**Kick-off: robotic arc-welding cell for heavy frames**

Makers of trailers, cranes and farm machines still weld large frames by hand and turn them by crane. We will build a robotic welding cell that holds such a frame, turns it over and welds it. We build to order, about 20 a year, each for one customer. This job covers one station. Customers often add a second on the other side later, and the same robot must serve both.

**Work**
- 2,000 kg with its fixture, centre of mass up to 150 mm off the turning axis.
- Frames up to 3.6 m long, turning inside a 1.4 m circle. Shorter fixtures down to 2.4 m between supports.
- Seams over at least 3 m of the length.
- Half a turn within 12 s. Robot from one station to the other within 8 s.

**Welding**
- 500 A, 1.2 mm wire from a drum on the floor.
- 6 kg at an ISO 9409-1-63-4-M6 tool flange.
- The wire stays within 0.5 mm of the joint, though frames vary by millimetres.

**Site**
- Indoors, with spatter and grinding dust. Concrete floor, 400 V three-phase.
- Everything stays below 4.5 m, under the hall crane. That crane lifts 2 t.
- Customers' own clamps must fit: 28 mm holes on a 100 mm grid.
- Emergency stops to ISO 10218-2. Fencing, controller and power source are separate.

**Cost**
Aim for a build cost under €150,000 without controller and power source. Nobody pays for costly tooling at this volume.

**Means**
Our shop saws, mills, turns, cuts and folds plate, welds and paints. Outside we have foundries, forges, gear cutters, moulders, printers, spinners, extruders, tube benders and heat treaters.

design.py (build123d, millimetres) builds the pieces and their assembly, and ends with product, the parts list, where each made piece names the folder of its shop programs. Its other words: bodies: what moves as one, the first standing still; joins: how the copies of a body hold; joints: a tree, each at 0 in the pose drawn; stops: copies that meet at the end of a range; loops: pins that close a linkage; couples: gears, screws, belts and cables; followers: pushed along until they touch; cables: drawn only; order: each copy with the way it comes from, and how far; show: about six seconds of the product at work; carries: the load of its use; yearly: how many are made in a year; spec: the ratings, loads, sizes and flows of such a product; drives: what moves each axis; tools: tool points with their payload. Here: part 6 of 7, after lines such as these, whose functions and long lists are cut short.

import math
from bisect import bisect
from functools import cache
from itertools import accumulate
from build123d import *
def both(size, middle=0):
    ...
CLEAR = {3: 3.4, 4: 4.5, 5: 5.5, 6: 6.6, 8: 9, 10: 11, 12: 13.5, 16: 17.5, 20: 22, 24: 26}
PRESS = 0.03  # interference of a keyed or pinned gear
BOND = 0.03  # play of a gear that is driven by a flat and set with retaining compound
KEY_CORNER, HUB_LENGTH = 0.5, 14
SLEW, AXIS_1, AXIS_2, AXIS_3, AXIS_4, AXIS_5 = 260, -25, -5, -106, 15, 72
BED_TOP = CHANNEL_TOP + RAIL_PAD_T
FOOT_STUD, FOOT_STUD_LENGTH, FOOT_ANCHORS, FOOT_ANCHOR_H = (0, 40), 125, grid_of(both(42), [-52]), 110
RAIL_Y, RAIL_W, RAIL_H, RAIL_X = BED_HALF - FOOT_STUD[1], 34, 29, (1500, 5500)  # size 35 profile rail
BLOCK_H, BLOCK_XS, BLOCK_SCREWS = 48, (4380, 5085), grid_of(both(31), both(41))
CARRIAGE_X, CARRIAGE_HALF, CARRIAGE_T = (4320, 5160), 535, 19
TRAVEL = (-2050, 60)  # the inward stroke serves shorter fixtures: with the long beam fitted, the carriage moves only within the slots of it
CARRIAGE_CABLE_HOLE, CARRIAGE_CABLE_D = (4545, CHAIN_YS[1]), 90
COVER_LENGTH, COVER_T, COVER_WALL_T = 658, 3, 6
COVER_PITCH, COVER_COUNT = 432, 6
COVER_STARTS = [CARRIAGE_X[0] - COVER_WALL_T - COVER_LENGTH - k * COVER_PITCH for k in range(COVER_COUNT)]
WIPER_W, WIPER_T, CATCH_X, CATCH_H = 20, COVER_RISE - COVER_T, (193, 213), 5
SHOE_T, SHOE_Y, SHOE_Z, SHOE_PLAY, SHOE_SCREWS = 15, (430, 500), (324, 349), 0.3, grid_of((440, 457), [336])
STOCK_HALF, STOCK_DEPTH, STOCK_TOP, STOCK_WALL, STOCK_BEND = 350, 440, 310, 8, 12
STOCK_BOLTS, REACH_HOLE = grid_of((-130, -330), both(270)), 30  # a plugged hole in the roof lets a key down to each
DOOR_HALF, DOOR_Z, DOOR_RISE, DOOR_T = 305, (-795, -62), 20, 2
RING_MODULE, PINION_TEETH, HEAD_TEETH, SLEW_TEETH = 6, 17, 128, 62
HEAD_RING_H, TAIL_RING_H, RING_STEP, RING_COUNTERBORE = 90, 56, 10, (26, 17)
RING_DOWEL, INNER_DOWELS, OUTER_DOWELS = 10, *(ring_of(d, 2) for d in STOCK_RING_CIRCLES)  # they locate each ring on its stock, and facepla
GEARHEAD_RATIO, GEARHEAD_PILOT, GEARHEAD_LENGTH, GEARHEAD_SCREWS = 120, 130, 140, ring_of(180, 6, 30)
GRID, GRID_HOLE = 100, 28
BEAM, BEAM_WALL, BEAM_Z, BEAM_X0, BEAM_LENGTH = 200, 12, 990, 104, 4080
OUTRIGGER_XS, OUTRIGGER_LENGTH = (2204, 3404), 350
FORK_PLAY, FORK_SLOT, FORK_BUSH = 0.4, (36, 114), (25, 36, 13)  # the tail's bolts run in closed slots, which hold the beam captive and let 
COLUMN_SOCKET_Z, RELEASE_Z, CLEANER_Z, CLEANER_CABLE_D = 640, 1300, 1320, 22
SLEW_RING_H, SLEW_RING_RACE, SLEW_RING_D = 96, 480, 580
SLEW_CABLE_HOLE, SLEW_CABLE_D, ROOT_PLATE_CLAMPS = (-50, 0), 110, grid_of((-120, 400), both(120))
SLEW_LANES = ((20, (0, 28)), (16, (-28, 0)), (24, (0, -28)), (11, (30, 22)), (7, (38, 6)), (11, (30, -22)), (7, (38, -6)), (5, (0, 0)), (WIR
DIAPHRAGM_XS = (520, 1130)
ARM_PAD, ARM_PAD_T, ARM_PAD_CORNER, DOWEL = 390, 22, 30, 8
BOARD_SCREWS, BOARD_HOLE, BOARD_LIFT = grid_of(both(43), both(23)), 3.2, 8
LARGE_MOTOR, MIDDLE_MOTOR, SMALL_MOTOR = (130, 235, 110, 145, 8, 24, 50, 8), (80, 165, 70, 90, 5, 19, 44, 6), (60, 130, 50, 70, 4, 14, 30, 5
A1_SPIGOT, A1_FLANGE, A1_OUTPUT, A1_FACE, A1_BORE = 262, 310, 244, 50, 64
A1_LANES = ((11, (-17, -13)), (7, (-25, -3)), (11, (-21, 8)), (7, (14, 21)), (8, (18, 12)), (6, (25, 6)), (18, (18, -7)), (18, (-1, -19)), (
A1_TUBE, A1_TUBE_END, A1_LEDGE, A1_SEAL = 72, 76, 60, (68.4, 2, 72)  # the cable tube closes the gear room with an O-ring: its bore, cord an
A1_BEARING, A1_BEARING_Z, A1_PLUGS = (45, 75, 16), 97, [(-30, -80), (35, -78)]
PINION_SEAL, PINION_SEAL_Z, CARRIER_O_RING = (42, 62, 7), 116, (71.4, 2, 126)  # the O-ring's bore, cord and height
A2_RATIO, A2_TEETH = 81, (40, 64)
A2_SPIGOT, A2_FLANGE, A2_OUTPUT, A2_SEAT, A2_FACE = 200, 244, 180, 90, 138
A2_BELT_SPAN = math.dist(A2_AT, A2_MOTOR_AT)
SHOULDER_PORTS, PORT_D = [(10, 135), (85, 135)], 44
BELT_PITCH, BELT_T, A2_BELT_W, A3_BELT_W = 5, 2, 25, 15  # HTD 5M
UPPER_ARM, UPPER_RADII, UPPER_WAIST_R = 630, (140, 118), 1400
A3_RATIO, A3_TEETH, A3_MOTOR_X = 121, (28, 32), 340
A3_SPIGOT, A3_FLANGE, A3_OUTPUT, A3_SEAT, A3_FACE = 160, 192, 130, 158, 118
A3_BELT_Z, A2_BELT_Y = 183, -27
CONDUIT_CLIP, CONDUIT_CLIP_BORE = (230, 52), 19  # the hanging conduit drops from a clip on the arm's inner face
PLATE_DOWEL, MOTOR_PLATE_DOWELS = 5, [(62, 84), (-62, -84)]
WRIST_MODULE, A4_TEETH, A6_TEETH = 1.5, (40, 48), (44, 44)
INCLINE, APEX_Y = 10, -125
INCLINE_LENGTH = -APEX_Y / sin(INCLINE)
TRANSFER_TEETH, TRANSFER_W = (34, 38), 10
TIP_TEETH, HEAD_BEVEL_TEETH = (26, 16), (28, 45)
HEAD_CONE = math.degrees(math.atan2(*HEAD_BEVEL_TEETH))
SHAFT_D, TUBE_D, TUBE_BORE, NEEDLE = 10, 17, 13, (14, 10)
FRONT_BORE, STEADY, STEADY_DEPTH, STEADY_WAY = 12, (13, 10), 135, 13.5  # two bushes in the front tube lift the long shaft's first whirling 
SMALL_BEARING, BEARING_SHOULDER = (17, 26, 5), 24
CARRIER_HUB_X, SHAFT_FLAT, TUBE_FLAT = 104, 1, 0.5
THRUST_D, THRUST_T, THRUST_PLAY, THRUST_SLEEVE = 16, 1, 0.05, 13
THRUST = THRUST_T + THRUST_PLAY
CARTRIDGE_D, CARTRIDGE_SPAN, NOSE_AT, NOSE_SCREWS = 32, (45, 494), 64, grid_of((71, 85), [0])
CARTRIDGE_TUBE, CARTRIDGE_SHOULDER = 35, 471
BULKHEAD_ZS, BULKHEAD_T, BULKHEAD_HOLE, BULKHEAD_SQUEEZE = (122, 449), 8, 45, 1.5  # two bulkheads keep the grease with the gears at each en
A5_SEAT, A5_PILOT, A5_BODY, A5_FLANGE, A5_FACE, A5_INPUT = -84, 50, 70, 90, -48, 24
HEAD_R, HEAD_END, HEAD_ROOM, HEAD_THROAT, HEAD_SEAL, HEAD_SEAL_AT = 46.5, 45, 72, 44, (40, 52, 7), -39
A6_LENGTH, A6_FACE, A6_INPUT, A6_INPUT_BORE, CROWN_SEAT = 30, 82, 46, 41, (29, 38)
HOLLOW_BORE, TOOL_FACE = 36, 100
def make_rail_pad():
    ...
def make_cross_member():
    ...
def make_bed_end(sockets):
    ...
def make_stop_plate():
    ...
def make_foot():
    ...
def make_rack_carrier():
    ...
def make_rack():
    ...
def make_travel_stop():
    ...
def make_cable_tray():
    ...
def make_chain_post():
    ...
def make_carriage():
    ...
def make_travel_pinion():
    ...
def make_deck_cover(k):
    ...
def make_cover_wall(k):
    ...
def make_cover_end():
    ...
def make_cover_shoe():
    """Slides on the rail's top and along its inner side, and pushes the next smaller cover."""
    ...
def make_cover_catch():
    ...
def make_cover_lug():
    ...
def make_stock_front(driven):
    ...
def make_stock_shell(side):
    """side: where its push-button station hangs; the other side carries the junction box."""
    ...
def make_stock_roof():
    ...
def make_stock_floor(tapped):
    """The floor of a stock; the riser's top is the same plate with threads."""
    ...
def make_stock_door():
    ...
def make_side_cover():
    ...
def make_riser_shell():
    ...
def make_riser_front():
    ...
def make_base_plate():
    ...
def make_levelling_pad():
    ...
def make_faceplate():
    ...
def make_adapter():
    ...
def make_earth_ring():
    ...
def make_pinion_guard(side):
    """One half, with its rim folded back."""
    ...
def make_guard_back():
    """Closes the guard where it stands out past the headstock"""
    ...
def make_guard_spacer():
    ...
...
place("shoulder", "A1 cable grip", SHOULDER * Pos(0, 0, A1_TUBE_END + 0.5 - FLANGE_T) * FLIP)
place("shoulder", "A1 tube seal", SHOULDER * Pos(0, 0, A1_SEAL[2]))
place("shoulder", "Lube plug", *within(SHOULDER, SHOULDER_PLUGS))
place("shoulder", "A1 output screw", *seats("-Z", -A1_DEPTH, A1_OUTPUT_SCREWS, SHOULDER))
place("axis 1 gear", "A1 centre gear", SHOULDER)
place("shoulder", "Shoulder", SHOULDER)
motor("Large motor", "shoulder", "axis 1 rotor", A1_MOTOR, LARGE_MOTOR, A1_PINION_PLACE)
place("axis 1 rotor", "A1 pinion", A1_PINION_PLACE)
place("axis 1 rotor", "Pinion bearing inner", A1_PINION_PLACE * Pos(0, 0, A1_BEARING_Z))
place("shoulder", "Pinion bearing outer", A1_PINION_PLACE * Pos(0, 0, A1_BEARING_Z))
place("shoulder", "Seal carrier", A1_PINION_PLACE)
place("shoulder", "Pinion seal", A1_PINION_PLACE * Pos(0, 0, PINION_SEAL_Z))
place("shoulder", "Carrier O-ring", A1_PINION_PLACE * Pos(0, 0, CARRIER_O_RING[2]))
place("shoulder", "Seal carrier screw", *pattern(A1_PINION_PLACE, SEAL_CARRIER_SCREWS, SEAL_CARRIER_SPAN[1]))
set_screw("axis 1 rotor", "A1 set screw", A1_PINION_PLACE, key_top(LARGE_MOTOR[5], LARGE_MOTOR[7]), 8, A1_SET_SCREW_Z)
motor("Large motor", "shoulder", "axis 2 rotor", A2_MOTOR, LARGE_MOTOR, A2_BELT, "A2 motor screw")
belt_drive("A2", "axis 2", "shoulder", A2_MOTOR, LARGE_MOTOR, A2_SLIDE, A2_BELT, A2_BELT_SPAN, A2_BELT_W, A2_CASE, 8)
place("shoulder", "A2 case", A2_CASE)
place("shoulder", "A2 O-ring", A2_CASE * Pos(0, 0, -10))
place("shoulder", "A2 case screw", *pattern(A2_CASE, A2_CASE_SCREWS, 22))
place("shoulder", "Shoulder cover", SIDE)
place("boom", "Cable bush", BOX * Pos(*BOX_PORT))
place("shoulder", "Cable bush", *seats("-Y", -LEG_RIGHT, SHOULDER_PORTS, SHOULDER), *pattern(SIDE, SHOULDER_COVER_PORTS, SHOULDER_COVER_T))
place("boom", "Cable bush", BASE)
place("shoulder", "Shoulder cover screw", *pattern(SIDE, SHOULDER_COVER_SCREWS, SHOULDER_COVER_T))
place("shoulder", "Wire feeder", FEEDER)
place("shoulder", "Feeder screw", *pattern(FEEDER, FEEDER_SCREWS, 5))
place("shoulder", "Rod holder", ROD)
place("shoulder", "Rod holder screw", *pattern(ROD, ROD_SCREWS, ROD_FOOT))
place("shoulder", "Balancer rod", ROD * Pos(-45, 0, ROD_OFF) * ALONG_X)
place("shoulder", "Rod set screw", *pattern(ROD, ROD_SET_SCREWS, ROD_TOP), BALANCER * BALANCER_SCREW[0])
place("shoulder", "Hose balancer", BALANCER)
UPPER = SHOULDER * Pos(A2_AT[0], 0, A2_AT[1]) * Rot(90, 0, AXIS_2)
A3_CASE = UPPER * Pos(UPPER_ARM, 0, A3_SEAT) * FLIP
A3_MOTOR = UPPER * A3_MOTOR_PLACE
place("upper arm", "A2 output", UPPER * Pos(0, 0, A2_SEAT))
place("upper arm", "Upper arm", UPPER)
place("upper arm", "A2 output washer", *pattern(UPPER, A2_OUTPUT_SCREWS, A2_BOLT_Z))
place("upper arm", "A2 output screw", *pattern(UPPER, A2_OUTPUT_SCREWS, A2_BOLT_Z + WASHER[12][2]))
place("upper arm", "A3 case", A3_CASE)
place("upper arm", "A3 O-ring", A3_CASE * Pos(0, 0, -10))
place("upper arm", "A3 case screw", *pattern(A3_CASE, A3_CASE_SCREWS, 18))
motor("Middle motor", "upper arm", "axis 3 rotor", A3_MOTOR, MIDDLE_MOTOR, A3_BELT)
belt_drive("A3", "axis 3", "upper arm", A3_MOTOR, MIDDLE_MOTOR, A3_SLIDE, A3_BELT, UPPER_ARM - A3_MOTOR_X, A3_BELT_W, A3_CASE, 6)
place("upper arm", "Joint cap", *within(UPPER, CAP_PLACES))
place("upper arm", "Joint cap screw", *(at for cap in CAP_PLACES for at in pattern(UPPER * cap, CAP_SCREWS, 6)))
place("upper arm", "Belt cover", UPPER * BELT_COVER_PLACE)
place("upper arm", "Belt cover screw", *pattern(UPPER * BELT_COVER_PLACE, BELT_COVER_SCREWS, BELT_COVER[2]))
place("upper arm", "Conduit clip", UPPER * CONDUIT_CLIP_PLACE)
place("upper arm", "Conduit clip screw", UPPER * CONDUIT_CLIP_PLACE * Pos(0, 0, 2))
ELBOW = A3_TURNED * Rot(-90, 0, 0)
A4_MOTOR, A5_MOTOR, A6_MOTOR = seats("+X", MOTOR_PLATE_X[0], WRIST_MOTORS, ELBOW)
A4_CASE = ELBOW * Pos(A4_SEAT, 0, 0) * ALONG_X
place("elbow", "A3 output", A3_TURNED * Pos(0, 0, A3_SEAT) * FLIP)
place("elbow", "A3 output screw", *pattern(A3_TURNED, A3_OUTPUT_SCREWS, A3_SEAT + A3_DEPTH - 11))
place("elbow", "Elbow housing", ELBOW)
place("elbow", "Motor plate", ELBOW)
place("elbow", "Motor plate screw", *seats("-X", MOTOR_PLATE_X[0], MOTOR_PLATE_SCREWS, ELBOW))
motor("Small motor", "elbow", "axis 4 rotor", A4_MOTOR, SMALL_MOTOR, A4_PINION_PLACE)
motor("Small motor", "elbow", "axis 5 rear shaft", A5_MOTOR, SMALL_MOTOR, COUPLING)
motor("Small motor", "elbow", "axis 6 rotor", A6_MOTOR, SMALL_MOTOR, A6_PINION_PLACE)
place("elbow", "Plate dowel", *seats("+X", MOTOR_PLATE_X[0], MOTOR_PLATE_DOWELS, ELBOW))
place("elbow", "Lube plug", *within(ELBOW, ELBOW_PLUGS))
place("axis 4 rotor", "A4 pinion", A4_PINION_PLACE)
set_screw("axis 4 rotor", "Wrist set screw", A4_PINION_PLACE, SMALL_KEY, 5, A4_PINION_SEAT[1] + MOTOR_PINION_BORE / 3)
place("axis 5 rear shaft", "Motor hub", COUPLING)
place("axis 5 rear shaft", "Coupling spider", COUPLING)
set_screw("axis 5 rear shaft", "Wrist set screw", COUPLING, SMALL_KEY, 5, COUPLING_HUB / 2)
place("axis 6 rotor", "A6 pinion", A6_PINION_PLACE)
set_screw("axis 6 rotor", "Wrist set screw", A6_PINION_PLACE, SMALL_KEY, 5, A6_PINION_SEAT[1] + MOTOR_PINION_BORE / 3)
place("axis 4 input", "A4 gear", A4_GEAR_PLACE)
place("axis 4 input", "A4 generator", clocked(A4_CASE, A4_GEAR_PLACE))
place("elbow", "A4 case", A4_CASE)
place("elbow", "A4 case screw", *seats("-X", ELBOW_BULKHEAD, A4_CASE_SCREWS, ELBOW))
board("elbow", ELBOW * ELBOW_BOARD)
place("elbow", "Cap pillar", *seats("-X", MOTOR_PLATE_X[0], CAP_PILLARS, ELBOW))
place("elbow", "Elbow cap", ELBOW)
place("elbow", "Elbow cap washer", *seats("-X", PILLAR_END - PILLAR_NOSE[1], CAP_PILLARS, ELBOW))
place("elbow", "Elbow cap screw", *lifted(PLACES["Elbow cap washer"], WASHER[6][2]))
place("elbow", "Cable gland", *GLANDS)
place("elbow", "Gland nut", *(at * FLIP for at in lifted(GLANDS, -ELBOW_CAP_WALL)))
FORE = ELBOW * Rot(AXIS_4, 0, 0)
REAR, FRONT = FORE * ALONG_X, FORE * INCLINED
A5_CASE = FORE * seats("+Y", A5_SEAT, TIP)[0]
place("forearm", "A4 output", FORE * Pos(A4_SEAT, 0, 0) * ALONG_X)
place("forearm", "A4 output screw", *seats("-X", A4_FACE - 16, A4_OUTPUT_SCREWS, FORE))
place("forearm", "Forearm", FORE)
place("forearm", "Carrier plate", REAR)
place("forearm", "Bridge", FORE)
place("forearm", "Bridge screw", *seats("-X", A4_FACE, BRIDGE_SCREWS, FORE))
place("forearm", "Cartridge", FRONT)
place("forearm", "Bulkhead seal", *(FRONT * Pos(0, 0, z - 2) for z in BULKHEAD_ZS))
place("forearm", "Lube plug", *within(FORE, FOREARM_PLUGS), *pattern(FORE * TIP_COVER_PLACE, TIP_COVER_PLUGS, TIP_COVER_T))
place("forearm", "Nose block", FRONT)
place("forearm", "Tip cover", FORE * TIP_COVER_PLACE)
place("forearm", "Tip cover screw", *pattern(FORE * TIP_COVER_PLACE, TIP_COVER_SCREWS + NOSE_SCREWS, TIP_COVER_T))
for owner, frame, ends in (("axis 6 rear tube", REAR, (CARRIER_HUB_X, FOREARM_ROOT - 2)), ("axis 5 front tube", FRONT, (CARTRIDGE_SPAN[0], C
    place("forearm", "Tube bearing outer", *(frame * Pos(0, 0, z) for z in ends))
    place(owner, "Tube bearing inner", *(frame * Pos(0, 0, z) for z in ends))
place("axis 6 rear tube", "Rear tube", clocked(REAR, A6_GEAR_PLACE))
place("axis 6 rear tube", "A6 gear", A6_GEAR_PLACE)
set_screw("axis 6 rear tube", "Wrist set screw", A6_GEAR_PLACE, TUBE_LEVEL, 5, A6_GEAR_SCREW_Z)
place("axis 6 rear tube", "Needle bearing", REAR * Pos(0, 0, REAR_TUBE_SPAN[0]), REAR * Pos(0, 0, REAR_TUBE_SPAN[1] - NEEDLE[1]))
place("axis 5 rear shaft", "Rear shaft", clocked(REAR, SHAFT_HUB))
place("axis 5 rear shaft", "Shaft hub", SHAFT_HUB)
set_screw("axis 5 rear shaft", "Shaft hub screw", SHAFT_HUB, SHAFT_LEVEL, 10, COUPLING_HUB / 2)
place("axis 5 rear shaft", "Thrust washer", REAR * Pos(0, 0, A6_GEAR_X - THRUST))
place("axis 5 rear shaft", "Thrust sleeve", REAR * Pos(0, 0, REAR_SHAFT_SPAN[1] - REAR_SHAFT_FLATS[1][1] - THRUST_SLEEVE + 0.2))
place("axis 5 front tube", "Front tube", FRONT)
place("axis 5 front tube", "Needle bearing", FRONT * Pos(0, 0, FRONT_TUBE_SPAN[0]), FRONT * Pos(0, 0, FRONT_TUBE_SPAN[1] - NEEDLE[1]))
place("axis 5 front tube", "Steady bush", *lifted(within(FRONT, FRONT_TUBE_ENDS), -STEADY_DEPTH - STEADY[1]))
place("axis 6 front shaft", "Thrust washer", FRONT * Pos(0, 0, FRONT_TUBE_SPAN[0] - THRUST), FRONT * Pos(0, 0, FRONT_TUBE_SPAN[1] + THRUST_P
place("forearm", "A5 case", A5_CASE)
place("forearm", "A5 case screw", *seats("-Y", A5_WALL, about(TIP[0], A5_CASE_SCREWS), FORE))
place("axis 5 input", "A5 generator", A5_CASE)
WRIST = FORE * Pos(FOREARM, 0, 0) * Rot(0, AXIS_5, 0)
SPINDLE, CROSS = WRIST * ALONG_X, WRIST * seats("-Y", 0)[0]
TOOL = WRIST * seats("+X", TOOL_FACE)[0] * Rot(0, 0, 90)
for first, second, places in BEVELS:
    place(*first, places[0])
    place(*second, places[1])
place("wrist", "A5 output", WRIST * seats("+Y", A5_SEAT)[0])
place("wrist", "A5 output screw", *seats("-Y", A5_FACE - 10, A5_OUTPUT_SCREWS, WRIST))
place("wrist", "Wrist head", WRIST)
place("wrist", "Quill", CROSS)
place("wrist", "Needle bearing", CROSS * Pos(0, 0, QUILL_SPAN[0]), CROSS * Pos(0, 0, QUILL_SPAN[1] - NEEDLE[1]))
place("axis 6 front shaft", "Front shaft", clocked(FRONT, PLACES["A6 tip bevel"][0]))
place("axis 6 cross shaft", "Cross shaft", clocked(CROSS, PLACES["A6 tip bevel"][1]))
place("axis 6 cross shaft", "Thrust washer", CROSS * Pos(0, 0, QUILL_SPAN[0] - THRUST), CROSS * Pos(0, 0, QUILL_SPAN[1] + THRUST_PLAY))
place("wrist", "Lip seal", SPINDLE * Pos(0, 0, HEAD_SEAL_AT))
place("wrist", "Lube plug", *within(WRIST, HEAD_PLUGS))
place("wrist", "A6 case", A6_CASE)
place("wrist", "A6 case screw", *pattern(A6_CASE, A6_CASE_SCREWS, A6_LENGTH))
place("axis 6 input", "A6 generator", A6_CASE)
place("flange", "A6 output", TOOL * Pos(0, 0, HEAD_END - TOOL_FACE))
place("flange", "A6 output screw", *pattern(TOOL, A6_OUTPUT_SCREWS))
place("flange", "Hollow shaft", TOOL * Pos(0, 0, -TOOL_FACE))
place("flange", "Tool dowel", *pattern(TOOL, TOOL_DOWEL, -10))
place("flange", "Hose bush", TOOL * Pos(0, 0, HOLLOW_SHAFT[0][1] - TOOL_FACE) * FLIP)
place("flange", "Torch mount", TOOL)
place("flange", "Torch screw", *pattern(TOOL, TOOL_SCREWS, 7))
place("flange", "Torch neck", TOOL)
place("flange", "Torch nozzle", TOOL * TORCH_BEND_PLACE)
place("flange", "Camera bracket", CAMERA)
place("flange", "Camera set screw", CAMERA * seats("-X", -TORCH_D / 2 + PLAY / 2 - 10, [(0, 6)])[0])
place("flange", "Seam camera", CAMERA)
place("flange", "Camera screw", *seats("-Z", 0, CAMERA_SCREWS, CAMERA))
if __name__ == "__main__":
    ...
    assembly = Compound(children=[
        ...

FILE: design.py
        *[at * make_cross_member() for at in PLACES["Cross member"]],  # Cross member
        *[at * make_rail_pad() for at in PLACES["Rail pad"]],  # Rail pad
        *[at * make_bed_end(False) for at in PLACES["Bed end"]],  # Bed end
        *[at * make_bed_end(True) for at in PLACES["Socket end"]],  # Socket end
        *[at * make_stop_plate() for at in PLACES["Stop plate"]],  # Stop plate
        *[at * hex_bolt(12, 25) for at in PLACES["Stop plate bolt"]],  # Stop plate bolt
        *[at * make_rack_carrier() for at in PLACES["Rack carrier"]],  # Rack carrier
        *[at * make_cable_tray() for at in PLACES["Cable tray"]],  # Cable tray
        *[at * make_chain_post() for at in PLACES["Chain post"]],  # Chain post
        *[at * chain_bracket() for at in PLACES["Chain bracket"]],  # Chain bracket
        *[at * socket_screw(6, 12) for at in PLACES["Chain screw"]],  # Chain screw
        *[at * make_travel_stop() for at in PLACES["Travel stop"]],  # Travel stop
        *[at * make_foot() for at in PLACES["Foot"]],  # Foot
        *[at * stud(16, FOOT_ANCHOR_H) for at in PLACES["Bed anchor"]],  # Bed anchor
        *[at * nut(16) for at in PLACES["Bed anchor nut"]],  # Bed anchor nut
        *[at * stud(24, FOOT_STUD_LENGTH) for at in PLACES["Levelling stud"]],  # Levelling stud
        *[at * nut(24) for at in PLACES["Levelling nut"]],  # Levelling nut
        *[at * nut(24) for at in PLACES["Lock nut"]],  # Lock nut
        *[at * rail() for at in PLACES["Rail"]],  # Rail
        *[at * socket_screw(8, 25) for at in PLACES["Rail screw"]],  # Rail screw
        *[at * stud(14, 3.5) for at in PLACES["Rail cap"]],  # Rail cap
        *[at * rail_block() for at in PLACES["Rail block"]],  # Rail block
        *[at * make_rack() for at in PLACES["Rack"]],  # Rack
        *[at * socket_screw(10, 55) for at in PLACES["Rack screw"]],  # Rack screw
        *[at * make_deck_cover(0) for at in PLACES["Deck cover 1"]],  # Deck cover 1
        *[at * make_deck_cover(1) for at in PLACES["Deck cover 2"]],  # Deck cover 2
        *[at * make_deck_cover(2) for at in PLACES["Deck cover 3"]],  # Deck cover 3
        *[at * make_deck_cover(3) for at in PLACES["Deck cover 4"]],  # Deck cover 4
        *[at * make_deck_cover(4) for at in PLACES["Deck cover 5"]],  # Deck cover 5
        *[at * make_deck_cover(5) for at in PLACES["Deck cover 6"]],  # Deck cover 6
        *[at * make_cover_wall(0) for at in PLACES["Cover wall 1"]],  # Cover wall 1
        *[at * make_cover_wall(1) for at in PLACES["Cover wall 2"]],  # Cover wall 2
        *[at * make_cover_wall(2) for at in PLACES["Cover wall 3"]],  # Cover wall 3
        *[at * make_cover_wall(3) for at in PLACES["Cover wall 4"]],  # Cover wall 4
        *[at * make_cover_wall(4) for at in PLACES["Cover wall 5"]],  # Cover wall 5
        *[at * make_cover_wall(5) for at in PLACES["Cover wall 6"]],  # Cover wall 6
        *[at * wiper() for at in PLACES["Wiper"]],  # Wiper
        *[at * make_cover_catch() for at in PLACES["Cover catch"]],  # Cover catch
        *[at * make_cover_shoe() for at in PLACES["Cover shoe"]],  # Cover shoe
        *[at * flat_screw(5, 20) for at in PLACES["Shoe screw"]],  # Shoe screw
        *[at * make_cover_end() for at in PLACES["Cover end"]],  # Cover end
        *[at * socket_screw(6, 25) for at in PLACES["Cover end screw"]],  # Cover end screw
        *[at * make_carriage() for at in PLACES["Carriage"]],  # Carriage
        *[at * make_travel_stop() for at in PLACES["Carriage dog"]],  # Carriage dog
        *[at * flat_screw(10, 35) for at in PLACES["Block screw"]],  # Block screw
        *[at * make_cover_lug() for at in PLACES["Cover lug"]],  # Cover lug
        *[at * socket_screw(8, 20) for at in PLACES["Cover lug screw"]],  # Cover lug screw
        *[at * gear_motor() for at in PLACES["Travel motor"]],  # Travel motor
        *[at * gear_motor_shaft() for at in PLACES["Travel motor shaft"]],  # Travel motor shaft
        *[at * socket_screw(10, 30) for at in PLACES["Travel motor screw"]],  # Travel motor screw
        *[at * make_travel_pinion() for at in PLACES["Travel pinion"]],  # Travel pinion
        *[at * make_end_washer(44, 10) for at in PLACES["Travel pinion washer"]],  # Travel pinion washer
        *[at * socket_screw(10, 25) for at in PLACES["Travel pinion screw"]],  # Travel pinion screw
        *[at * make_stock_floor(False) for at in PLACES["Stock floor"]],  # Stock floor
        *[at * make_stock_front(True) for at in PLACES["Head front"]],  # Head front
        *[at * make_stock_front(False) for at in PLACES["Tail front"]],  # Tail front
        *[at * make_stock_shell(-1) for at in PLACES["Head shell"]],  # Head shell
        *[at * make_stock_shell(1) for at in PLACES["Tail shell"]],  # Tail shell
        *[at * make_stock_roof() for at in PLACES["Stock roof"]],  # Stock roof
        *[at * socket_screw(16, 40) for at in PLACES["Stock bolt"]],  # Stock bolt
        *[at * hole_plug(REACH_HOLE, STOCK_WALL) for at in PLACES["Roof plug"]],  # Roof plug
        *[at * make_stock_door() for at in PLACES["Stock door"]],  # Stock door
        *[at * door_hinge() for at in PLACES["Door hinge"]],  # Door hinge
        *[at * sleeve(CLEAR[6], 14, DOOR_RISE - DOOR_T) for at in PLACES["Door spacer"]],  # Door spacer
        *[at * wing_screw() for at in PLACES["Door screw"]],  # Door screw
        *[at * make_side_cover() for at in PLACES["Side cover"]],  # Side cover
        *[at * button_screw(6, 12) for at in PLACES["Side cover screw"]],  # Side cover screw
        *[at * eye_bolt() for at in PLACES["Eye bolt"]],  # Eye bolt
        *[at * hex_bolt(16, 30) for at in PLACES["Roof bolt"]],  # Roof bolt
        *[at * nut(16) for at in PLACES["Roof nut"]],  # Roof nut
        *[at * station_box() for at in PLACES["Button station"]],  # Button station
        *[at * stop_collar() for at in PLACES["Stop collar"]],  # Stop collar
        *[at * stop_button() for at in PLACES["Stop button"]],  # Stop button
        *[at * push_button() for at in PLACES["Push button"]],  # Push button
        *[at * button_screw(5, 12) for at in PLACES["Station screw"]],  # Station screw
        *[at * cable_clip(15) for at in PLACES["Cable clip"]],  # Cable clip
        *[at * button_screw(5, 10) for at in PLACES["Clip screw"]],  # Clip screw
        *[at * inner_ring(HEAD_RING_H, False) for at in PLACES["Head inner ring"]],  # Head inner ring
        *[at * outer_ring(HEAD_RING_H, False, HEAD_TEETH) for at in PLACES["Head outer ring"]],  # Head outer ring
        *[at * socket_screw(16, 90) for at in PLACES["Head ring screw"]],  # Head ring screw
        *[at * inner_ring(TAIL_RING_H, False) for at in PLACES["Tail inner ring"]],  # Tail inner ring
        *[at * outer_ring(TAIL_RING_H, False) for at in PLACES["Tail outer ring"]],  # Tail outer ring
        *[at * socket_screw(16, 55) for at in PLACES["Tail ring screw"]],  # Tail ring screw
        *[at * dowel(RING_DOWEL, 30) for at in PLACES["Ring dowel"]],  # Ring dowel
        *[at * grease_nipple(9) for at in PLACES["Ring nipple"]],  # Ring nipple
        *[at * lube_brush() for at in PLACES["Lube brush"]],  # Lube brush
        *[at * make_faceplate() for at in PLACES["Faceplate"]],  # Faceplate
        *[at * socket_screw(16, 50) for at in PLACES["Faceplate screw"]],  # Faceplate screw
        *[at * dowel(RING_DOWEL, 70) for at in PLACES["Faceplate dowel"]],  # Faceplate dowel
        *[at * make_adapter() for at in PLACES["Adapter plate"]],  # Adapter plate
        *[at * socket_screw(16, 50) for at in PLACES["Adapter screw"]],  # Adapter screw
        *[at * make_bracket_angle(False) for at in PLACES["Bracket angle"]],  # Bracket angle
        *[at * make_bracket_angle(True) for at in PLACES["Fork angle"]],  # Fork angle
        *[at * sleeve(*WASHER[16]) for at in PLACES["Angle washer"]],  # Angle washer
        *[at * hex_bolt(16, 35) for at in PLACES["Angle bolt"]],  # Angle bolt
        *[at * hex_bolt(24, 250) for at in PLACES["Beam bolt"]],  # Beam bolt
        *[at * nut(24) for at in PLACES["Beam nut"]],  # Beam nut
        *[at * sleeve(*FORK_BUSH) for at in PLACES["Fork bush"]],  # Fork bush
        *[at * make_base_plate() for at in PLACES["Base plate"]],  # Base plate
        *[at * make_riser_shell() for at in PLACES["Riser shell"]],  # Riser shell
        *[at * make_riser_front() for at in PLACES["Riser front"]],  # Riser front
        *[at * make_stock_floor(True) for at in PLACES["Riser top"]],  # Riser top
        *[at * make_levelling_pad() for at in PLACES["Levelling pad"]],  # Levelling pad
        *[at * stud(20, 90) for at in PLACES["Head anchor"]],  # Head anchor
        *[at * nut(20) for at in PLACES["Head anchor nut"]],  # Head anchor nut
        *[at * gearhead_case() for at in PLACES["Gearhead case"]],  # Gearhead case
        *[at * gearhead_output() for at in PLACES["Gearhead output"]],  # Gearhead output
        *[at * input_hub(LARGE_MOTOR, 44, (3.2 - GEARHEAD_LENGTH, -80.2)) for at in PLACES["Gearhead input"]],  # Gearhead input
        *[at * socket_screw(12, 40) for at in PLACES["Gearhead screw"]],  # Gearhead screw
        *[at * make_ring_pinion() for at in PLACES["Ring pinion"]],  # Ring pinion
        *[at * make_end_washer(70, 12) for at in PLACES["Ring pinion washer"]],  # Ring pinion washer
        *[at * hex_bolt(12, 30) for at in PLACES["Ring pinion bolt"]],  # Ring pinion bolt
        *[at * stator(LARGE_MOTOR) for at in PLACES["Large motor stator"]],  # Large motor stator
        *[at * rotor(LARGE_MOTOR) for at in PLACES["Large motor rotor"]],  # Large motor rotor
        *[at * socket_screw(8, 25) for at in PLACES["Large motor screw"]],  # Large motor screw
        *[at * make_pinion_guard(-1) for at in PLACES["Pinion guard"]],  # Pinion guard
        *[at * make_pinion_guard(1) for at in PLACES["Far guard"]],  # Far guard
        *[at * make_guard_back() for at in PLACES["Guard back"]],  # Guard back
        *[at * socket_screw(8, 16) for at in PLACES["Guard back screw"]],  # Guard back screw
        *[at * make_guard_spacer() for at in PLACES["Guard spacer"]],  # Guard spacer
        *[at * socket_screw(8, 50) for at in PLACES["Guard screw"]],  # Guard screw
        *[at * socket_screw(8, 20) for at in PLACES["Guard edge screw"]],  # Guard edge screw
        *[at * earth_brush() for at in PLACES["Earth brush"]],  # Earth brush
        *[at * brush_holder() for at in PLACES["Brush holder"]],  # Brush holder
        *[at * socket_screw(8, 25) for at in PLACES["Brush screw"]],  # Brush screw
        *[at * junction_box() for at in PLACES["Junction box"]],  # Junction box
        *[at * button_screw(6, 12) for at in PLACES["Junction screw"]],  # Junction screw
        *[at * make_earth_ring() for at in PLACES["Earth ring"]],  # Earth ring
        *[at * flat_screw(6, 16) for at in PLACES["Earth ring screw"]],  # Earth ring screw
        *[at * make_beam(BEAM_LENGTH) for at in PLACES["Beam"]],  # Beam
        *[at * make_beam(OUTRIGGER_LENGTH) for at in PLACES["Outrigger"]],  # Outrigger
        *[at * make_outrigger_end() for at in PLACES["Outrigger end"]],  # Outrigger end
        *[at * sleeve(25, GRID_HOLE - 0.2, BEAM) for at in PLACES["Beam sleeve"]],  # Beam sleeve
        *[at * make_table() for at in PLACES["Table"]],  # Table
        *[at * make_under_angle() for at in PLACES["Under angle"]],  # Under angle
        *[at * make_stop_angle() for at in PLACES["Stop angle"]],  # Stop angle
        *[at * make_work_stop() for at in PLACES["Work stop"]],  # Work stop
        *[at * hex_bolt(24, 65) for at in PLACES["Work stop bolt"]],  # Work stop bolt
        *[at * nut(24) for at in PLACES["Work stop nut"]],  # Work stop nut
        *[at * clamp_post() for at in PLACES["Clamp post"]],  # Clamp post
        *[at * clamp_slider() for at in PLACES["Clamp slider"]],  # Clamp slider
        *[at * clamp_arm() for at in PLACES["Clamp arm"]],  # Clamp arm
        *[at * make_column_foot() for at in PLACES["Column foot"]],  # Column foot
        *[at * make_column_shell(True) for at in PLACES["Column front"]],  # Column front
        *[at * make_column_shell(False) for at in PLACES["Column back"]],  # Column back
        *[at * make_gusset() for at in PLACES["Gusset"]],  # Gusset
        *[at * make_column_flange() for at in PLACES["Column flange"]],  # Column flange
        *[at * stud(24, 90) for at in PLACES["Column anchor"]],  # Column anchor
        *[at * nut(24) for at in PLACES["Column anchor nut"]],  # Column anchor nut
        *[at * make_column_socket_plate() for at in PLACES["Column socket plate"]],  # Column socket plate
        *[at * socket_screw(6, 16) for at in PLACES["Socket plate screw"]],  # Socket plate screw
        *[at * heavy_socket() for at in PLACES["Cable socket"]],  # Cable socket
        *[at * weld_coupling() for at in PLACES["Weld coupling"]],  # Weld coupling
        *[at * socket_screw(4, 10) for at in PLACES["Socket screw"]],  # Socket screw
        *[at * make_cleaner_shelf() for at in PLACES["Cleaner shelf"]],  # Cleaner shelf
        *[at * torch_cleaner() for at in PLACES["Torch cleaner"]],  # Torch cleaner
        *[at * cleaner_reamer() for at in PLACES["Cleaner reamer"]],  # Cleaner reamer
        *[at * socket_screw(8, 16) for at in PLACES["Cleaner screw"]],  # Cleaner screw
        *[at * release_box() for at in PLACES["Release station"]],  # Release station
        *[at * button_screw(5, 12) for at in PLACES["Release screw"]],  # Release screw
        *[at * make_service_cover() for at in PLACES["Service cover"]],  # Service cover
        *[at * button_screw(6, 12) for at in PLACES["Service cover screw"]],  # Service cover screw
        *[at * wire_inlet() for at in PLACES["Wire inlet"]],  # Wire inlet
        *[at * inner_ring(SLEW_RING_H, True) for at in PLACES["Slew inner ring"]],  # Slew inner ring
        *[at * outer_ring(SLEW_RING_H, True) for at in PLACES["Slew outer ring"]],  # Slew outer ring
        *[at * socket_screw(16, 100) for at in PLACES["Slew ring screw"]],  # Slew ring screw
        *[at * make_root_plate() for at in PLACES["Root plate"]],  # Root plate
        *[at * make_boom_floor() for at in PLACES["Boom floor"]],  # Boom floor
        *[at * make_boom_side(1) for at in PLACES["Boom left"]],  # Boom left
        *[at * make_boom_side(-1) for at in PLACES["Boom right"]],  # Boom right
        *[at * make_diaphragm(DIAPHRAGM_XS[0]) for at in PLACES["Root diaphragm"]],  # Root diaphragm

        *[at * make_diaphragm(DIAPHRAGM_XS[1]) for at in PLACES["Front diaphragm"]],  # Front diaphragm
        *[at * make_boom_hood(True) for at in PLACES["Root hood"]],  # Root hood
        *[at * make_boom_hood(False) for at in PLACES["Front hood"]],  # Front hood
        *[at * make_hatch() for at in PLACES["Hatch"]],  # Hatch
        *[at * make_boom_skirt() for at in PLACES["Boom skirt"]],  # Boom skirt
        *[at * make_arm_pad() for at in PLACES["Arm pad"]],  # Arm pad
        *[at * make_lifting_lug() for at in PLACES["Lifting lug"]],  # Lifting lug
        *[at * socket_screw(16, 100) for at in PLACES["Boom screw"]],  # Boom screw
        *[at * grease_nipple(14) for at in PLACES["Grease nipple"]],  # Grease nipple
        *[at * grease_fitting() for at in PLACES["Grease fitting"]],  # Grease fitting
        *[at * button_screw(6, 12) for at in PLACES["Hatch screw"]],  # Hatch screw
        *[at * make_sign() for at in PLACES["Sign"]],  # Sign
        *[at * button_screw(6, 10) for at in PLACES["Sign screw"]],  # Sign screw
        *[at * make_arm_base() for at in PLACES["Arm base"]],  # Arm base
        *[at * socket_screw(16, 45) for at in PLACES["Arm bolt"]],  # Arm bolt
        *[at * dowel(DOWEL, 30) for at in PLACES["Arm dowel"]],  # Arm dowel
        *[at * make_base_socket_plate() for at in PLACES["Base socket plate"]],  # Base socket plate
        *[at * make_brake_board() for at in PLACES["Brake board"]],  # Brake board
        *[at * sleeve(3.4, 6, BOARD_LIFT) for at in PLACES["Board spacer"]],  # Board spacer
        *[at * socket_screw(3, 16) for at in PLACES["Board screw"]],  # Board screw
        *[at * make_box_pillar() for at in PLACES["Box pillar"]],  # Box pillar
        *[at * make_base_box() for at in PLACES["Base box"]],  # Base box
        *[at * socket_screw(6, 12) for at in PLACES["Box screw"]],  # Box screw
        *[at * a1_case() for at in PLACES["A1 case"]],  # A1 case
        *[at * a1_output() for at in PLACES["A1 output"]],  # A1 output
        *[at * a1_centre_gear() for at in PLACES["A1 centre gear"]],  # A1 centre gear
        *[at * o_ring(A1_SPIGOT - 5.4, 3) for at in PLACES["A1 O-ring"]],  # A1 O-ring
        *[at * o_ring(*A1_SEAL[:2]) for at in PLACES["A1 tube seal"]],  # A1 tube seal
        *[at * socket_screw(10, 40) for at in PLACES["A1 case screw"]],  # A1 case screw
        *[at * socket_screw(12, 100) for at in PLACES["A1 output screw"]],  # A1 output screw
        *[at * make_shoulder() for at in PLACES["Shoulder"]],  # Shoulder
        *[at * lube_plug() for at in PLACES["Lube plug"]],  # Lube plug
        *[at * make_a1_pinion() for at in PLACES["A1 pinion"]],  # A1 pinion
        *[at * bearing_ring(A1_BEARING, True) for at in PLACES["Pinion bearing outer"]],  # Pinion bearing outer
        *[at * bearing_ring(A1_BEARING, False) for at in PLACES["Pinion bearing inner"]],  # Pinion bearing inner
        *[at * make_seal_carrier() for at in PLACES["Seal carrier"]],  # Seal carrier
        *[at * sleeve(*PINION_SEAL) for at in PLACES["Pinion seal"]],  # Pinion seal
        *[at * o_ring(*CARRIER_O_RING[:2]) for at in PLACES["Carrier O-ring"]],  # Carrier O-ring
        *[at * flat_screw(4, 12) for at in PLACES["Seal carrier screw"]],  # Seal carrier screw
        *[at * stud(6, 8) for at in PLACES["A1 set screw"]],  # A1 set screw
        *[at * make_a2_slide() for at in PLACES["A2 slide"]],  # A2 slide
        *[at * socket_screw(8, 20) for at in PLACES["A2 motor screw"]],  # A2 motor screw
        *[at * sleeve(*WASHER[8]) for at in PLACES["A2 slide washer"]],  # A2 slide washer
        *[at * socket_screw(8, 25) for at in PLACES["A2 slide screw"]],  # A2 slide screw
        *[at * stud(6, 8) for at in PLACES["A2 set screw"]],  # A2 set screw
        *[at * pulley(A2_TEETH[0], LARGE_MOTOR, A2_BELT_W, True) for at in PLACES["A2 motor pulley"]],  # A2 motor pulley
        *[at * pulley(A2_TEETH[1], LARGE_MOTOR, A2_BELT_W, False) for at in PLACES["A2 pulley"]],  # A2 pulley
        *[at * belt(A2_TEETH, A2_BELT_SPAN, A2_BELT_W) for at in PLACES["A2 belt"]],  # A2 belt
        *[at * a2_case() for at in PLACES["A2 case"]],  # A2 case
        *[at * a2_output() for at in PLACES["A2 output"]],  # A2 output
        *[at * reducer_input(LARGE_MOTOR, A2_SEAT + A2_BELT_Y + A2_BELT_W + 3 + HUB_LENGTH) for at in PLACES["A2 input"]],  # A2 input
        *[at * o_ring(A2_SPIGOT - 5.4, 3) for at in PLACES["A2 O-ring"]],  # A2 O-ring
        *[at * socket_screw(10, 40) for at in PLACES["A2 case screw"]],  # A2 case screw
        *[at * sleeve(*WASHER[12]) for at in PLACES["A2 output washer"]],  # A2 output washer
        *[at * socket_screw(12, 40) for at in PLACES["A2 output screw"]],  # A2 output screw
        *[at * make_shoulder_cover() for at in PLACES["Shoulder cover"]],  # Shoulder cover
        *[at * flat_screw(6, 12) for at in PLACES["Shoulder cover screw"]],  # Shoulder cover screw
        *[at * wire_feeder() for at in PLACES["Wire feeder"]],  # Wire feeder
        *[at * socket_screw(6, 12) for at in PLACES["Feeder screw"]],  # Feeder screw
        *[at * make_rod_holder() for at in PLACES["Rod holder"]],  # Rod holder
        *[at * socket_screw(10, 25) for at in PLACES["Rod holder screw"]],  # Rod holder screw
        *[at * make_balancer_rod() for at in PLACES["Balancer rod"]],  # Balancer rod
        *[at * stud(6, 10) for at in PLACES["Rod set screw"]],  # Rod set screw
        *[at * balancer() for at in PLACES["Hose balancer"]],  # Hose balancer
        *[at * make_upper_arm() for at in PLACES["Upper arm"]],  # Upper arm
        *[at * a3_case() for at in PLACES["A3 case"]],  # A3 case
        *[at * a3_output() for at in PLACES["A3 output"]],  # A3 output
        *[at * reducer_input(MIDDLE_MOTOR, A3_BELT_Z + A3_BELT_W + 3 + HUB_LENGTH - A3_SEAT) for at in PLACES["A3 input"]],  # A3 input
        *[at * o_ring(A3_SPIGOT - 5.4, 3) for at in PLACES["A3 O-ring"]],  # A3 O-ring
        *[at * socket_screw(8, 35) for at in PLACES["A3 case screw"]],  # A3 case screw
        *[at * socket_screw(10, 70) for at in PLACES["A3 output screw"]],  # A3 output screw
        *[at * stator(MIDDLE_MOTOR) for at in PLACES["Middle motor stator"]],  # Middle motor stator
        *[at * rotor(MIDDLE_MOTOR) for at in PLACES["Middle motor rotor"]],  # Middle motor rotor
        *[at * socket_screw(5, 12) for at in PLACES["Middle motor screw"]],  # Middle motor screw
        *[at * pulley(A3_TEETH[0], MIDDLE_MOTOR, A3_BELT_W, True) for at in PLACES["A3 motor pulley"]],  # A3 motor pulley
        *[at * pulley(A3_TEETH[1], MIDDLE_MOTOR, A3_BELT_W, False) for at in PLACES["A3 pulley"]],  # A3 pulley
        *[at * belt(A3_TEETH, UPPER_ARM - A3_MOTOR_X, A3_BELT_W) for at in PLACES["A3 belt"]],  # A3 belt
        *[at * make_a3_slide() for at in PLACES["A3 slide"]],  # A3 slide
        *[at * sleeve(*WASHER[5]) for at in PLACES["A3 slide washer"]],  # A3 slide washer
        *[at * socket_screw(5, 16) for at in PLACES["A3 slide screw"]],  # A3 slide screw
        *[at * stud(5, 6) for at in PLACES["A3 set screw"]],  # A3 set screw
        *[at * make_joint_cap() for at in PLACES["Joint cap"]],  # Joint cap
        *[at * flat_screw(5, 12) for at in PLACES["Joint cap screw"]],  # Joint cap screw
        *[at * make_belt_cover() for at in PLACES["Belt cover"]],  # Belt cover
        *[at * button_screw(5, 12) for at in PLACES["Belt cover screw"]],  # Belt cover screw
        *[at * cable_clip(CONDUIT_CLIP_BORE) for at in PLACES["Conduit clip"]],  # Conduit clip
        *[at * button_screw(5, 10) for at in PLACES["Conduit clip screw"]],  # Conduit clip screw
        *[at * make_elbow_housing() for at in PLACES["Elbow housing"]],  # Elbow housing
        *[at * make_motor_plate() for at in PLACES["Motor plate"]],  # Motor plate
        *[at * socket_screw(6, 25) for at in PLACES["Motor plate screw"]],  # Motor plate screw
        *[at * dowel(PLATE_DOWEL, 20) for at in PLACES["Plate dowel"]],  # Plate dowel
        *[at * stud(4, 5) for at in PLACES["Wrist set screw"]],  # Wrist set screw
        *[at * stator(SMALL_MOTOR) for at in PLACES["Small motor stator"]],  # Small motor stator
        *[at * rotor(SMALL_MOTOR) for at in PLACES["Small motor rotor"]],  # Small motor rotor
        *[at * socket_screw(4, 16) for at in PLACES["Small motor screw"]],  # Small motor screw
        *[at * make_a6_pinion() for at in PLACES["A6 pinion"]],  # A6 pinion
        *[at * make_a6_gear() for at in PLACES["A6 gear"]],  # A6 gear
        *[at * make_a4_pinion() for at in PLACES["A4 pinion"]],  # A4 pinion
        *[at * make_a4_gear() for at in PLACES["A4 gear"]],  # A4 gear
        *[at * a4_case() for at in PLACES["A4 case"]],  # A4 case
        *[at * a4_output() for at in PLACES["A4 output"]],  # A4 output
        *[at * a4_generator() for at in PLACES["A4 generator"]],  # A4 generator
        *[at * socket_screw(5, 25) for at in PLACES["A4 case screw"]],  # A4 case screw
        *[at * socket_screw(5, 40) for at in PLACES["A4 output screw"]],  # A4 output screw
        *[at * make_cap_pillar() for at in PLACES["Cap pillar"]],  # Cap pillar
        *[at * make_elbow_cap() for at in PLACES["Elbow cap"]],  # Elbow cap
        *[at * sleeve(*WASHER[6]) for at in PLACES["Elbow cap washer"]],  # Elbow cap washer
        *[at * socket_screw(6, 12) for at in PLACES["Elbow cap screw"]],  # Elbow cap screw
        *[at * grommet(CARRIAGE_CABLE_D, CARRIAGE_T) for at in PLACES["Carriage grommet"]],  # Carriage grommet
        *[at * grommet(CLEANER_CABLE_D) for at in PLACES["Cleaner grommet"]],  # Cleaner grommet
        *[at * grommet(HOLLOW_BORE) for at in PLACES["Hose bush"]],  # Hose bush
        *[at * cable_grip(SLEW_CABLE_D, SLEW_LANES, True) for at in PLACES["Cable grip"]],  # Cable grip
        *[at * cable_grip(A1_BORE, A1_LANES, False) for at in PLACES["A1 cable grip"]],  # A1 cable grip
        *[at * earth_stud() for at in PLACES["Earth stud"]],  # Earth stud
        *[at * grommet(PORT_D) for at in PLACES["Cable bush"]],  # Cable bush
        *[at * gland() for at in PLACES["Cable gland"]],  # Cable gland
        *[at * gland_nut() for at in PLACES["Gland nut"]],  # Gland nut
        *[at * make_forearm() for at in PLACES["Forearm"]],  # Forearm
        *[at * make_carrier_plate() for at in PLACES["Carrier plate"]],  # Carrier plate
        *[at * make_bridge() for at in PLACES["Bridge"]],  # Bridge
        *[at * flat_screw(4, 25) for at in PLACES["Bridge screw"]],  # Bridge screw
        *[at * make_cartridge() for at in PLACES["Cartridge"]],  # Cartridge
        *[at * sleeve(CARTRIDGE_TUBE, BULKHEAD_HOLE + BULKHEAD_SQUEEZE, BULKHEAD_T + 4) for at in PLACES["Bulkhead seal"]],  # Bulkhead seal
        *[at * make_nose_block() for at in PLACES["Nose block"]],  # Nose block
        *[at * make_tip_cover() for at in PLACES["Tip cover"]],  # Tip cover
        *[at * flat_screw(4, 12) for at in PLACES["Tip cover screw"]],  # Tip cover screw
        *[at * bearing_ring(SMALL_BEARING, True) for at in PLACES["Tube bearing outer"]],  # Tube bearing outer
        *[at * bearing_ring(SMALL_BEARING, False) for at in PLACES["Tube bearing inner"]],  # Tube bearing inner
        *[at * sleeve(SHAFT_D + 0.04, *NEEDLE) for at in PLACES["Needle bearing"]],  # Needle bearing
        *[at * make_rear_tube() for at in PLACES["Rear tube"]],  # Rear tube
        *[at * make_rear_shaft() for at in PLACES["Rear shaft"]],  # Rear shaft
        *[at * coupling_hub(True) for at in PLACES["Motor hub"]],  # Motor hub
        *[at * coupling_hub(False) for at in PLACES["Shaft hub"]],  # Shaft hub
        *[at * stud(4, 10) for at in PLACES["Shaft hub screw"]],  # Shaft hub screw
        *[at * coupling_spider() for at in PLACES["Coupling spider"]],  # Coupling spider
        *[at * sleeve(SHAFT_D + 0.1, THRUST_D, THRUST_T) for at in PLACES["Thrust washer"]],  # Thrust washer
        *[at * sleeve(SHAFT_D + 0.1, THRUST_D, THRUST_SLEEVE) for at in PLACES["Thrust sleeve"]],  # Thrust sleeve
        *[at * make_front_tube() for at in PLACES["Front tube"]],  # Front tube
        *[at * sleeve(SHAFT_D + 0.04, STEADY[0] + PRESS, STEADY[1]) for at in PLACES["Steady bush"]],  # Steady bush
        *[at * make_front_shaft() for at in PLACES["Front shaft"]],  # Front shaft

        *[at * bevel_gear(1, TRANSFER_TEETH[0], INCLINE / 2, TRANSFER_W, TUBE_D, 24, 0, clock("A6 rear cone gear", "Rear tube"), TUBE_LEVEL) for at in PLACES["A6 rear cone gear"]],  # A6 rear cone gear
        *[at * bevel_gear(1, TRANSFER_TEETH[0], INCLINE / 2, TRANSFER_W, SHAFT_D + BOND, 16, INCLINE_LENGTH - FRONT_TUBE_SPAN[1] - THRUST, clock("A6 front cone gear", "Front shaft"), SHAFT_LEVEL) for at in PLACES["A6 front cone gear"]],  # A6 front cone gear
        *[at * bevel_gear(1, TRANSFER_TEETH[1], INCLINE / 2, TRANSFER_W, SHAFT_D + BOND, 16, 0, clock("A5 rear cone gear", "Rear shaft"), SHAFT_LEVEL) for at in PLACES["A5 rear cone gear"]],  # A5 rear cone gear
        *[at * bevel_gear(1, TRANSFER_TEETH[1], INCLINE / 2, TRANSFER_W, TUBE_D, 19.8, INCLINE_LENGTH - CARTRIDGE_SPAN[1], clock("A5 front cone gear", "Front tube"), TUBE_LEVEL) for at in PLACES["A5 front cone gear"]],  # A5 front cone gear
        *[at * bevel_gear(WRIST_MODULE, TIP_TEETH[0], 45 - INCLINE / 2, 6, TUBE_D, 19.8, CARTRIDGE_SPAN[0], clock("A5 bevel pinion", "Front tube"), TUBE_LEVEL) for at in PLACES["A5 bevel pinion"]],  # A5 bevel pinion
        *[at * bevel_gear(WRIST_MODULE, TIP_TEETH[0], 45 - INCLINE / 2, 6, A5_INPUT + BOND, 30, 32, clock("A5 bevel gear", "A5 generator"), A5_INPUT / 2 - TUBE_FLAT) for at in PLACES["A5 bevel gear"]],  # A5 bevel gear
        *[at * bevel_gear(WRIST_MODULE, TIP_TEETH[1], 45 - INCLINE / 2, 6, SHAFT_D + BOND, 14, FRONT_TUBE_SPAN[0] - THRUST, 0, SHAFT_LEVEL) for at in PLACES["A6 tip bevel"]],  # A6 tip bevel
        *[at * bevel_gear(WRIST_MODULE, HEAD_BEVEL_TEETH[0], HEAD_CONE, 9, SHAFT_D + BOND, 16, QUILL_SPAN[0] - THRUST, clock("A6 bevel pinion", "Cross shaft"), SHAFT_LEVEL) for at in PLACES["A6 bevel pinion"]],  # A6 bevel pinion
        *[at * bevel_gear(WRIST_MODULE, HEAD_BEVEL_TEETH[1], 90 - HEAD_CONE, 9, A6_INPUT + BOND, 54, CROWN_SEAT[1], clock("A6 crown gear", "A6 generator"), A6_INPUT / 2 - TUBE_FLAT) for at in PLACES["A6 crown gear"]],  # A6 crown gear
        *[at * a5_case() for at in PLACES["A5 case"]],  # A5 case
        *[at * a5_output() for at in PLACES["A5 output"]],  # A5 output
        *[at * a5_generator() for at in PLACES["A5 generator"]],  # A5 generator
        *[at * socket_screw(4, 16) for at in PLACES["A5 case screw"]],  # A5 case screw
        *[at * socket_screw(3, 16) for at in PLACES["A5 output screw"]],  # A5 output screw
        *[at * make_wrist_head() for at in PLACES["Wrist head"]],  # Wrist head
        *[at * make_quill() for at in PLACES["Quill"]],  # Quill
        *[at * make_cross_shaft() for at in PLACES["Cross shaft"]],  # Cross shaft
        *[at * sleeve(*HEAD_SEAL) for at in PLACES["Lip seal"]],  # Lip seal
        *[at * a6_case() for at in PLACES["A6 case"]],  # A6 case
        *[at * a6_output() for at in PLACES["A6 output"]],  # A6 output
        *[at * a6_generator() for at in PLACES["A6 generator"]],  # A6 generator
        *[at * socket_screw(4, 40) for at in PLACES["A6 case screw"]],  # A6 case screw
        *[at * flat_screw(4, 25) for at in PLACES["A6 output screw"]],  # A6 output screw
        *[at * make_hollow_shaft() for at in PLACES["Hollow shaft"]],  # Hollow shaft
        *[at * dowel(6, 16) for at in PLACES["Tool dowel"]],  # Tool dowel
        *[at * torch_mount() for at in PLACES["Torch mount"]],  # Torch mount
        *[at * torch_neck() for at in PLACES["Torch neck"]],  # Torch neck
        *[at * torch_nozzle() for at in PLACES["Torch nozzle"]],  # Torch nozzle
        *[at * socket_screw(6, 16) for at in PLACES["Torch screw"]],  # Torch screw
        *[at * make_camera_bracket() for at in PLACES["Camera bracket"]],  # Camera bracket
        *[at * stud(5, 10) for at in PLACES["Camera set screw"]],  # Camera set screw
        *[at * seam_camera() for at in PLACES["Seam camera"]],  # Seam camera
        *[at * socket_screw(4, 20) for at in PLACES["Camera screw"]],  # Camera screw
    ])


def copies(piece, *numbers):
    return [f"{piece}-{n}" for n in numbers or range(1, len(PLACES[piece]) + 1)]


def place_of(copy):
    piece, number = copy.rsplit("-", 1)
    return PLACES[piece][int(number) - 1]


def point(frame, *at):
    return [round(v, 3) for v in (frame * Pos(*at)).position]


def heading(frame, *way):
    return [round(v, 6) for v in (frame * Pos(*way)).position - frame.position]


UP, DOWN, FORWARD, BACK, LEFTWARD, RIGHTWARD = (0, 0, 1), (0, 0, -1), (1, 0, 0), (-1, 0, 0), (0, 1, 0), (0, -1, 0)

# ---------------------------------------------------------------- Joins


def joined(how, first, *others):
    return [[first, other, how] for other in others]


def weld(first, *others):
    """MAG fillet welds."""
    return joined("weld", first, *others)


def press(first, *others):
    return joined("press", first, *others)


def bonded(first, *others):
    """Anaerobic retaining compound, which takes up the play of a seat; heat frees it."""
    return joined("glue", first, *others)


# All screws of the arm and all set screws are set with medium threadlocker, and the faces that close a gear room with flange sealant.
# The faces that carry welding current, from the beam to the earth ring, stay bare of paint.
JOINS = [
    *(join for side in copies("Bed channel") for join in weld(side, *copies("Cross member"), "Bed end-1", "Socket end-1")),
    *weld("Bed channel-1", *copies("Rail pad", 1, 2)),
    *weld("Bed channel-2", *copies("Rail pad", 3, 4)),
    *([f"Rail-{k % 2 + 1}", cap, "press"] for k, cap in enumerate(copies("Rail cap"))),
    *weld("Rack carrier-1", *copies("Cross member"), *copies("Travel stop")),
    *weld("Cable tray-1", *copies("Cross member")[:2], "Chain post-1"),
    *weld("Cable tray-2", *copies("Cross member")[2:]),
    *(join for k in range(1, 6) for join in weld(f"Deck cover {k}-1", f"Cover wall {k}-1", f"Cover catch-{k}") + joined("glue", f"Deck cover {k}-1", f"Wiper-{k}")),
    *weld("Deck cover 6-1", "Cover wall 6-1", "Cover end-1"),
    *weld("Cover wall 1-1", *copies("Cover lug")),
    *weld("Carriage-1", "Carriage dog-1", "Chain post-2"),
    *(join for k, name in ((1, "Head"), (2, "Tail")) for join in weld(f"{name} front-1", f"Stock floor-{k}", f"{name} shell-1", f"Stock roof-{k}") + weld(f"{name} shell-1", f"Stock floor-{k}", f"Stock roof-{k}")),
    *(join for k, name in ((1, "Head"), (2, "Tail")) for n in (2 * k - 1, 2 * k) for join in weld(f"Door hinge-{n}", f"{name} shell-1", f"Stock door-{k}") + weld(f"Stock roof-{k}", f"Roof nut-{n}")),
    *([plug, f"Stock roof-{k // 4 + 1}", "snap"] for k, plug in enumerate(copies("Roof plug"))),
    *([shaft, pinion, "press"] for shaft, pinion in zip(copies("Gearhead output"), copies("Ring pinion"))),
    *(join for k, name in ((1, "Head"), (2, "Tail")) for join in press(f"{name} front-1", *copies("Ring dowel", 2 * k - 1, 2 * k)) + press(f"Faceplate-{k}", *copies("Faceplate dowel", 2 * k - 1, 2 * k))),
    *weld("Pinion guard-1", *copies("Guard spacer", 1, 2, 3)),
    *weld("Far guard-1", *copies("Guard spacer", 4, 5, 6)),
    *weld("Riser shell-1", "Base plate-1", "Riser front-1", "Riser top-1"),
    *weld("Riser front-1", "Base plate-1", "Riser top-1"),
    *([door, spacer, "weld"] for door, spacer in zip(copies("Stock door"), copies("Door spacer"))),
    *weld("Beam-1", *copies("Outrigger"), *copies("Under angle")),
    *weld("Table-1", *copies("Outrigger")),
    *bonded("Beam-1", *copies("Beam sleeve")),
    *(join for k in range(1, 5) for join in weld(f"Outrigger-{k}", f"Outrigger end-{k}", *copies("Work stop nut", 2 * k - 1, 2 * k))),
    *joined("clamp", "Beam-1", *copies("Clamp post")),  # each post locks by canting in its hole
    *([plate, stud, "weld"] for plate, stud in zip(["Socket end-1", *copies("Stock floor"), "Column foot-1", "Root plate-1"], copies("Earth stud"))),
    *([wall, f"{piece}-1", "press"] for wall, piece in (("Carriage-1", "Carriage grommet"), ("Column front-1", "Cleaner grommet"), ("Root plate-1", "Cable grip"), ("A1 output-1", "A1 cable grip"), ("Hollow shaft-1", "Hose bush"))),
    *weld("Column foot-1", "Column front-1", "Column back-1", *copies("Gusset")),
    *weld("Column front-1", "Column back-1", "Column flange-1", "Cleaner shelf-1", *copies("Gusset", 1, 6, 7, 8)),
    *weld("Column back-1", "Column flange-1", *copies("Gusset", 2, 3, 4, 5)),
    *weld("Root plate-1", "Boom floor-1", "Boom left-1", "Boom right-1", *copies("Boom skirt")),
    *weld("Boom floor-1", "Boom left-1", "Boom right-1", "Root diaphragm-1", "Front diaphragm-1", "Arm pad-1"),
    *(join for side in ("Boom left-1", "Boom right-1") for join in weld(side, "Root diaphragm-1", "Front diaphragm-1", "Root hood-1", "Front hood-1")),
    *weld("Boom left-1", "Boom right-1"),
    *weld("Front hood-1", "Root hood-1", *copies("Lifting lug")),
    *press("Arm base-1", *copies("Arm dowel"), "Cable bush-1"),
    *press("Shoulder-1", *copies("Cable bush", 2, 3)),
    *press("A1 pinion-1", "Pinion bearing inner-1"),
    *press("Seal carrier-1", "Pinion seal-1"),
    *press("Shoulder cover-1", *copies("Cable bush", 4, 5, 6)),
    *press("Arm pad-1", "Cable bush-7"),
    *press("Elbow housing-1", *copies("Plate dowel")),
    *press("A4 gear-1", "A4 generator-1"),
    *press("Coupling spider-1", "Motor hub-1", "Shaft hub-1"),
    *bonded("Rear shaft-1", "A5 rear cone gear-1"),
    *bonded("Front tube-1", "A5 front cone gear-1", "A5 bevel pinion-1"),
    *bonded("A5 generator-1", "A5 bevel gear-1"),
    *bonded("A6 generator-1", "A6 crown gear-1"),
    *bonded("Rear tube-1", "A6 gear-1", "A6 rear cone gear-1"),
    *bonded("Front shaft-1", "A6 front cone gear-1", "A6 tip bevel-1"),
    *bonded("Cross shaft-1", "A6 tip bevel-2", "A6 bevel pinion-1"),
    *press("Rear tube-1", *copies("Tube bearing inner", 1, 2), *copies("Needle bearing", 1, 2)),
    *press("Front tube-1", *copies("Tube bearing inner", 3, 4), *copies("Needle bearing", 3, 4), *copies("Steady bush")),
    *press("Carrier plate-1", *copies("Tube bearing outer", 1, 2)),
    *press("Cartridge-1", "Bridge-1", *copies("Tube bearing outer", 3, 4), *copies("Bulkhead seal")),
    *press("Quill-1", "Wrist head-1", *copies("Needle bearing", 5, 6)),
    *press("Wrist head-1", "Lip seal-1"),
    *press("Hollow shaft-1", "Tool dowel-1"),
]

# ---------------------------------------------------------------- Axes, gearing and drives


def hinge(name, on, moves, frame, way=UP, span=None):
    return {"name": name, "type": "hinge", "on": on, "moves": moves, "at": point(frame, 0, 0, 0), "axis": heading(frame, *way), **({"range": list(span)} if span else {})}


def shaft(name, on, frame, way=UP):
    return hinge(name, on, name, frame, way)


def from_pose(low, high, pose):
    return (low - pose, high - pose)


# Each cover stays until the next larger one pushes its wall with its shoes, or draws it with its catch
COVER_SLACK = (COVER_PITCH - COVER_WALL_T - SHOE_T, COVER_PITCH + CATCH_X[1] - COVER_LENGTH)
COVER_TRAVEL = [[end + k * slack for end, slack in zip(TRAVEL, COVER_SLACK)] for k in range(COVER_COUNT)]

JOINTS = [
    hinge("slew", "frame", "boom", BOOM, span=both(180)),
    hinge("axis 1", "boom", "shoulder", BASE_TOP, span=from_pose(-175, 175, AXIS_1)),
    hinge("axis 2", "shoulder", "upper arm", UPPER, DOWN, from_pose(-150, 85, -AXIS_2)),
    hinge("axis 3", "upper arm", "elbow", ELBOW, RIGHTWARD, from_pose(-150, 105, AXIS_3)),
    hinge("axis 4", "elbow", "forearm", FORE, FORWARD, both(185)),
    hinge("axis 5", "forearm", "wrist", WRIST, LEFTWARD, from_pose(-130, 130, AXIS_5)),
    hinge("axis 6", "wrist", "flange", TOOL, span=both(360)),
    hinge("work", "frame", "work", HEAD_PLATE, FORWARD, both(185)),
    {"name": "travel", "type": "slide", "on": "frame", "moves": "carriage", "at": [BLOCK_XS[0], RAIL_Y, BED_TOP], "axis": list(FORWARD), "range": list(TRAVEL)},
    hinge("tail plate", "carriage", "tail plate", TAIL_PLATE, BACK),
    *({"name": COVER_BODIES[k], "type": "slide", "on": "frame", "moves": COVER_BODIES[k], "at": [COVER_STARTS[k] + COVER_LENGTH, RAIL_Y, BED_TOP + RAIL_H], "axis": list(FORWARD), "range": COVER_TRAVEL[k]} for k in range(1, COVER_COUNT - 1)),
    shaft("travel pinion", "carriage", TRAVEL_DRIVE),
    *(shaft(f"{name} {part}", "frame", frame) for name, frame in zip(("work", "work counter"), WORK_DRIVES) for part in ("pinion", "rotor")),
    *(shaft(f"{name} {part}", "boom", frame) for name, frame in zip(("slew", "counter"), SLEW_DRIVES) for part in ("pinion", "rotor")),
    shaft("axis 1 gear", "shoulder", SHOULDER),
    shaft("axis 1 rotor", "shoulder", A1_MOTOR, DOWN),
    shaft("axis 2 input", "shoulder", A2_CASE, DOWN),
    shaft("axis 2 rotor", "shoulder", A2_MOTOR),
    shaft("axis 3 input", "upper arm", A3_CASE, DOWN),
    shaft("axis 3 rotor", "upper arm", A3_MOTOR),
    shaft("axis 4 input", "elbow", A4_CASE),
    shaft("axis 4 rotor", "elbow", A4_MOTOR),
    shaft("axis 5 input", "forearm", A5_CASE),
    shaft("axis 5 front tube", "forearm", FRONT),
    shaft("axis 5 rear shaft", "forearm", REAR),  # with the motor's rotor, which turns in the elbow on the same line
    shaft("axis 6 input", "wrist", SPINDLE),
    shaft("axis 6 cross shaft", "wrist", CROSS),
    shaft("axis 6 front shaft", "forearm", FRONT),
    shaft("axis 6 rear tube", "forearm", REAR),
    shaft("axis 6 rotor", "elbow", A6_MOTOR),
]


def geared(follows, drive, ratio, first, second, **more):
    return {"follows": follows, "drive": drive, "ratio": ratio, "between": [first, second], **more}
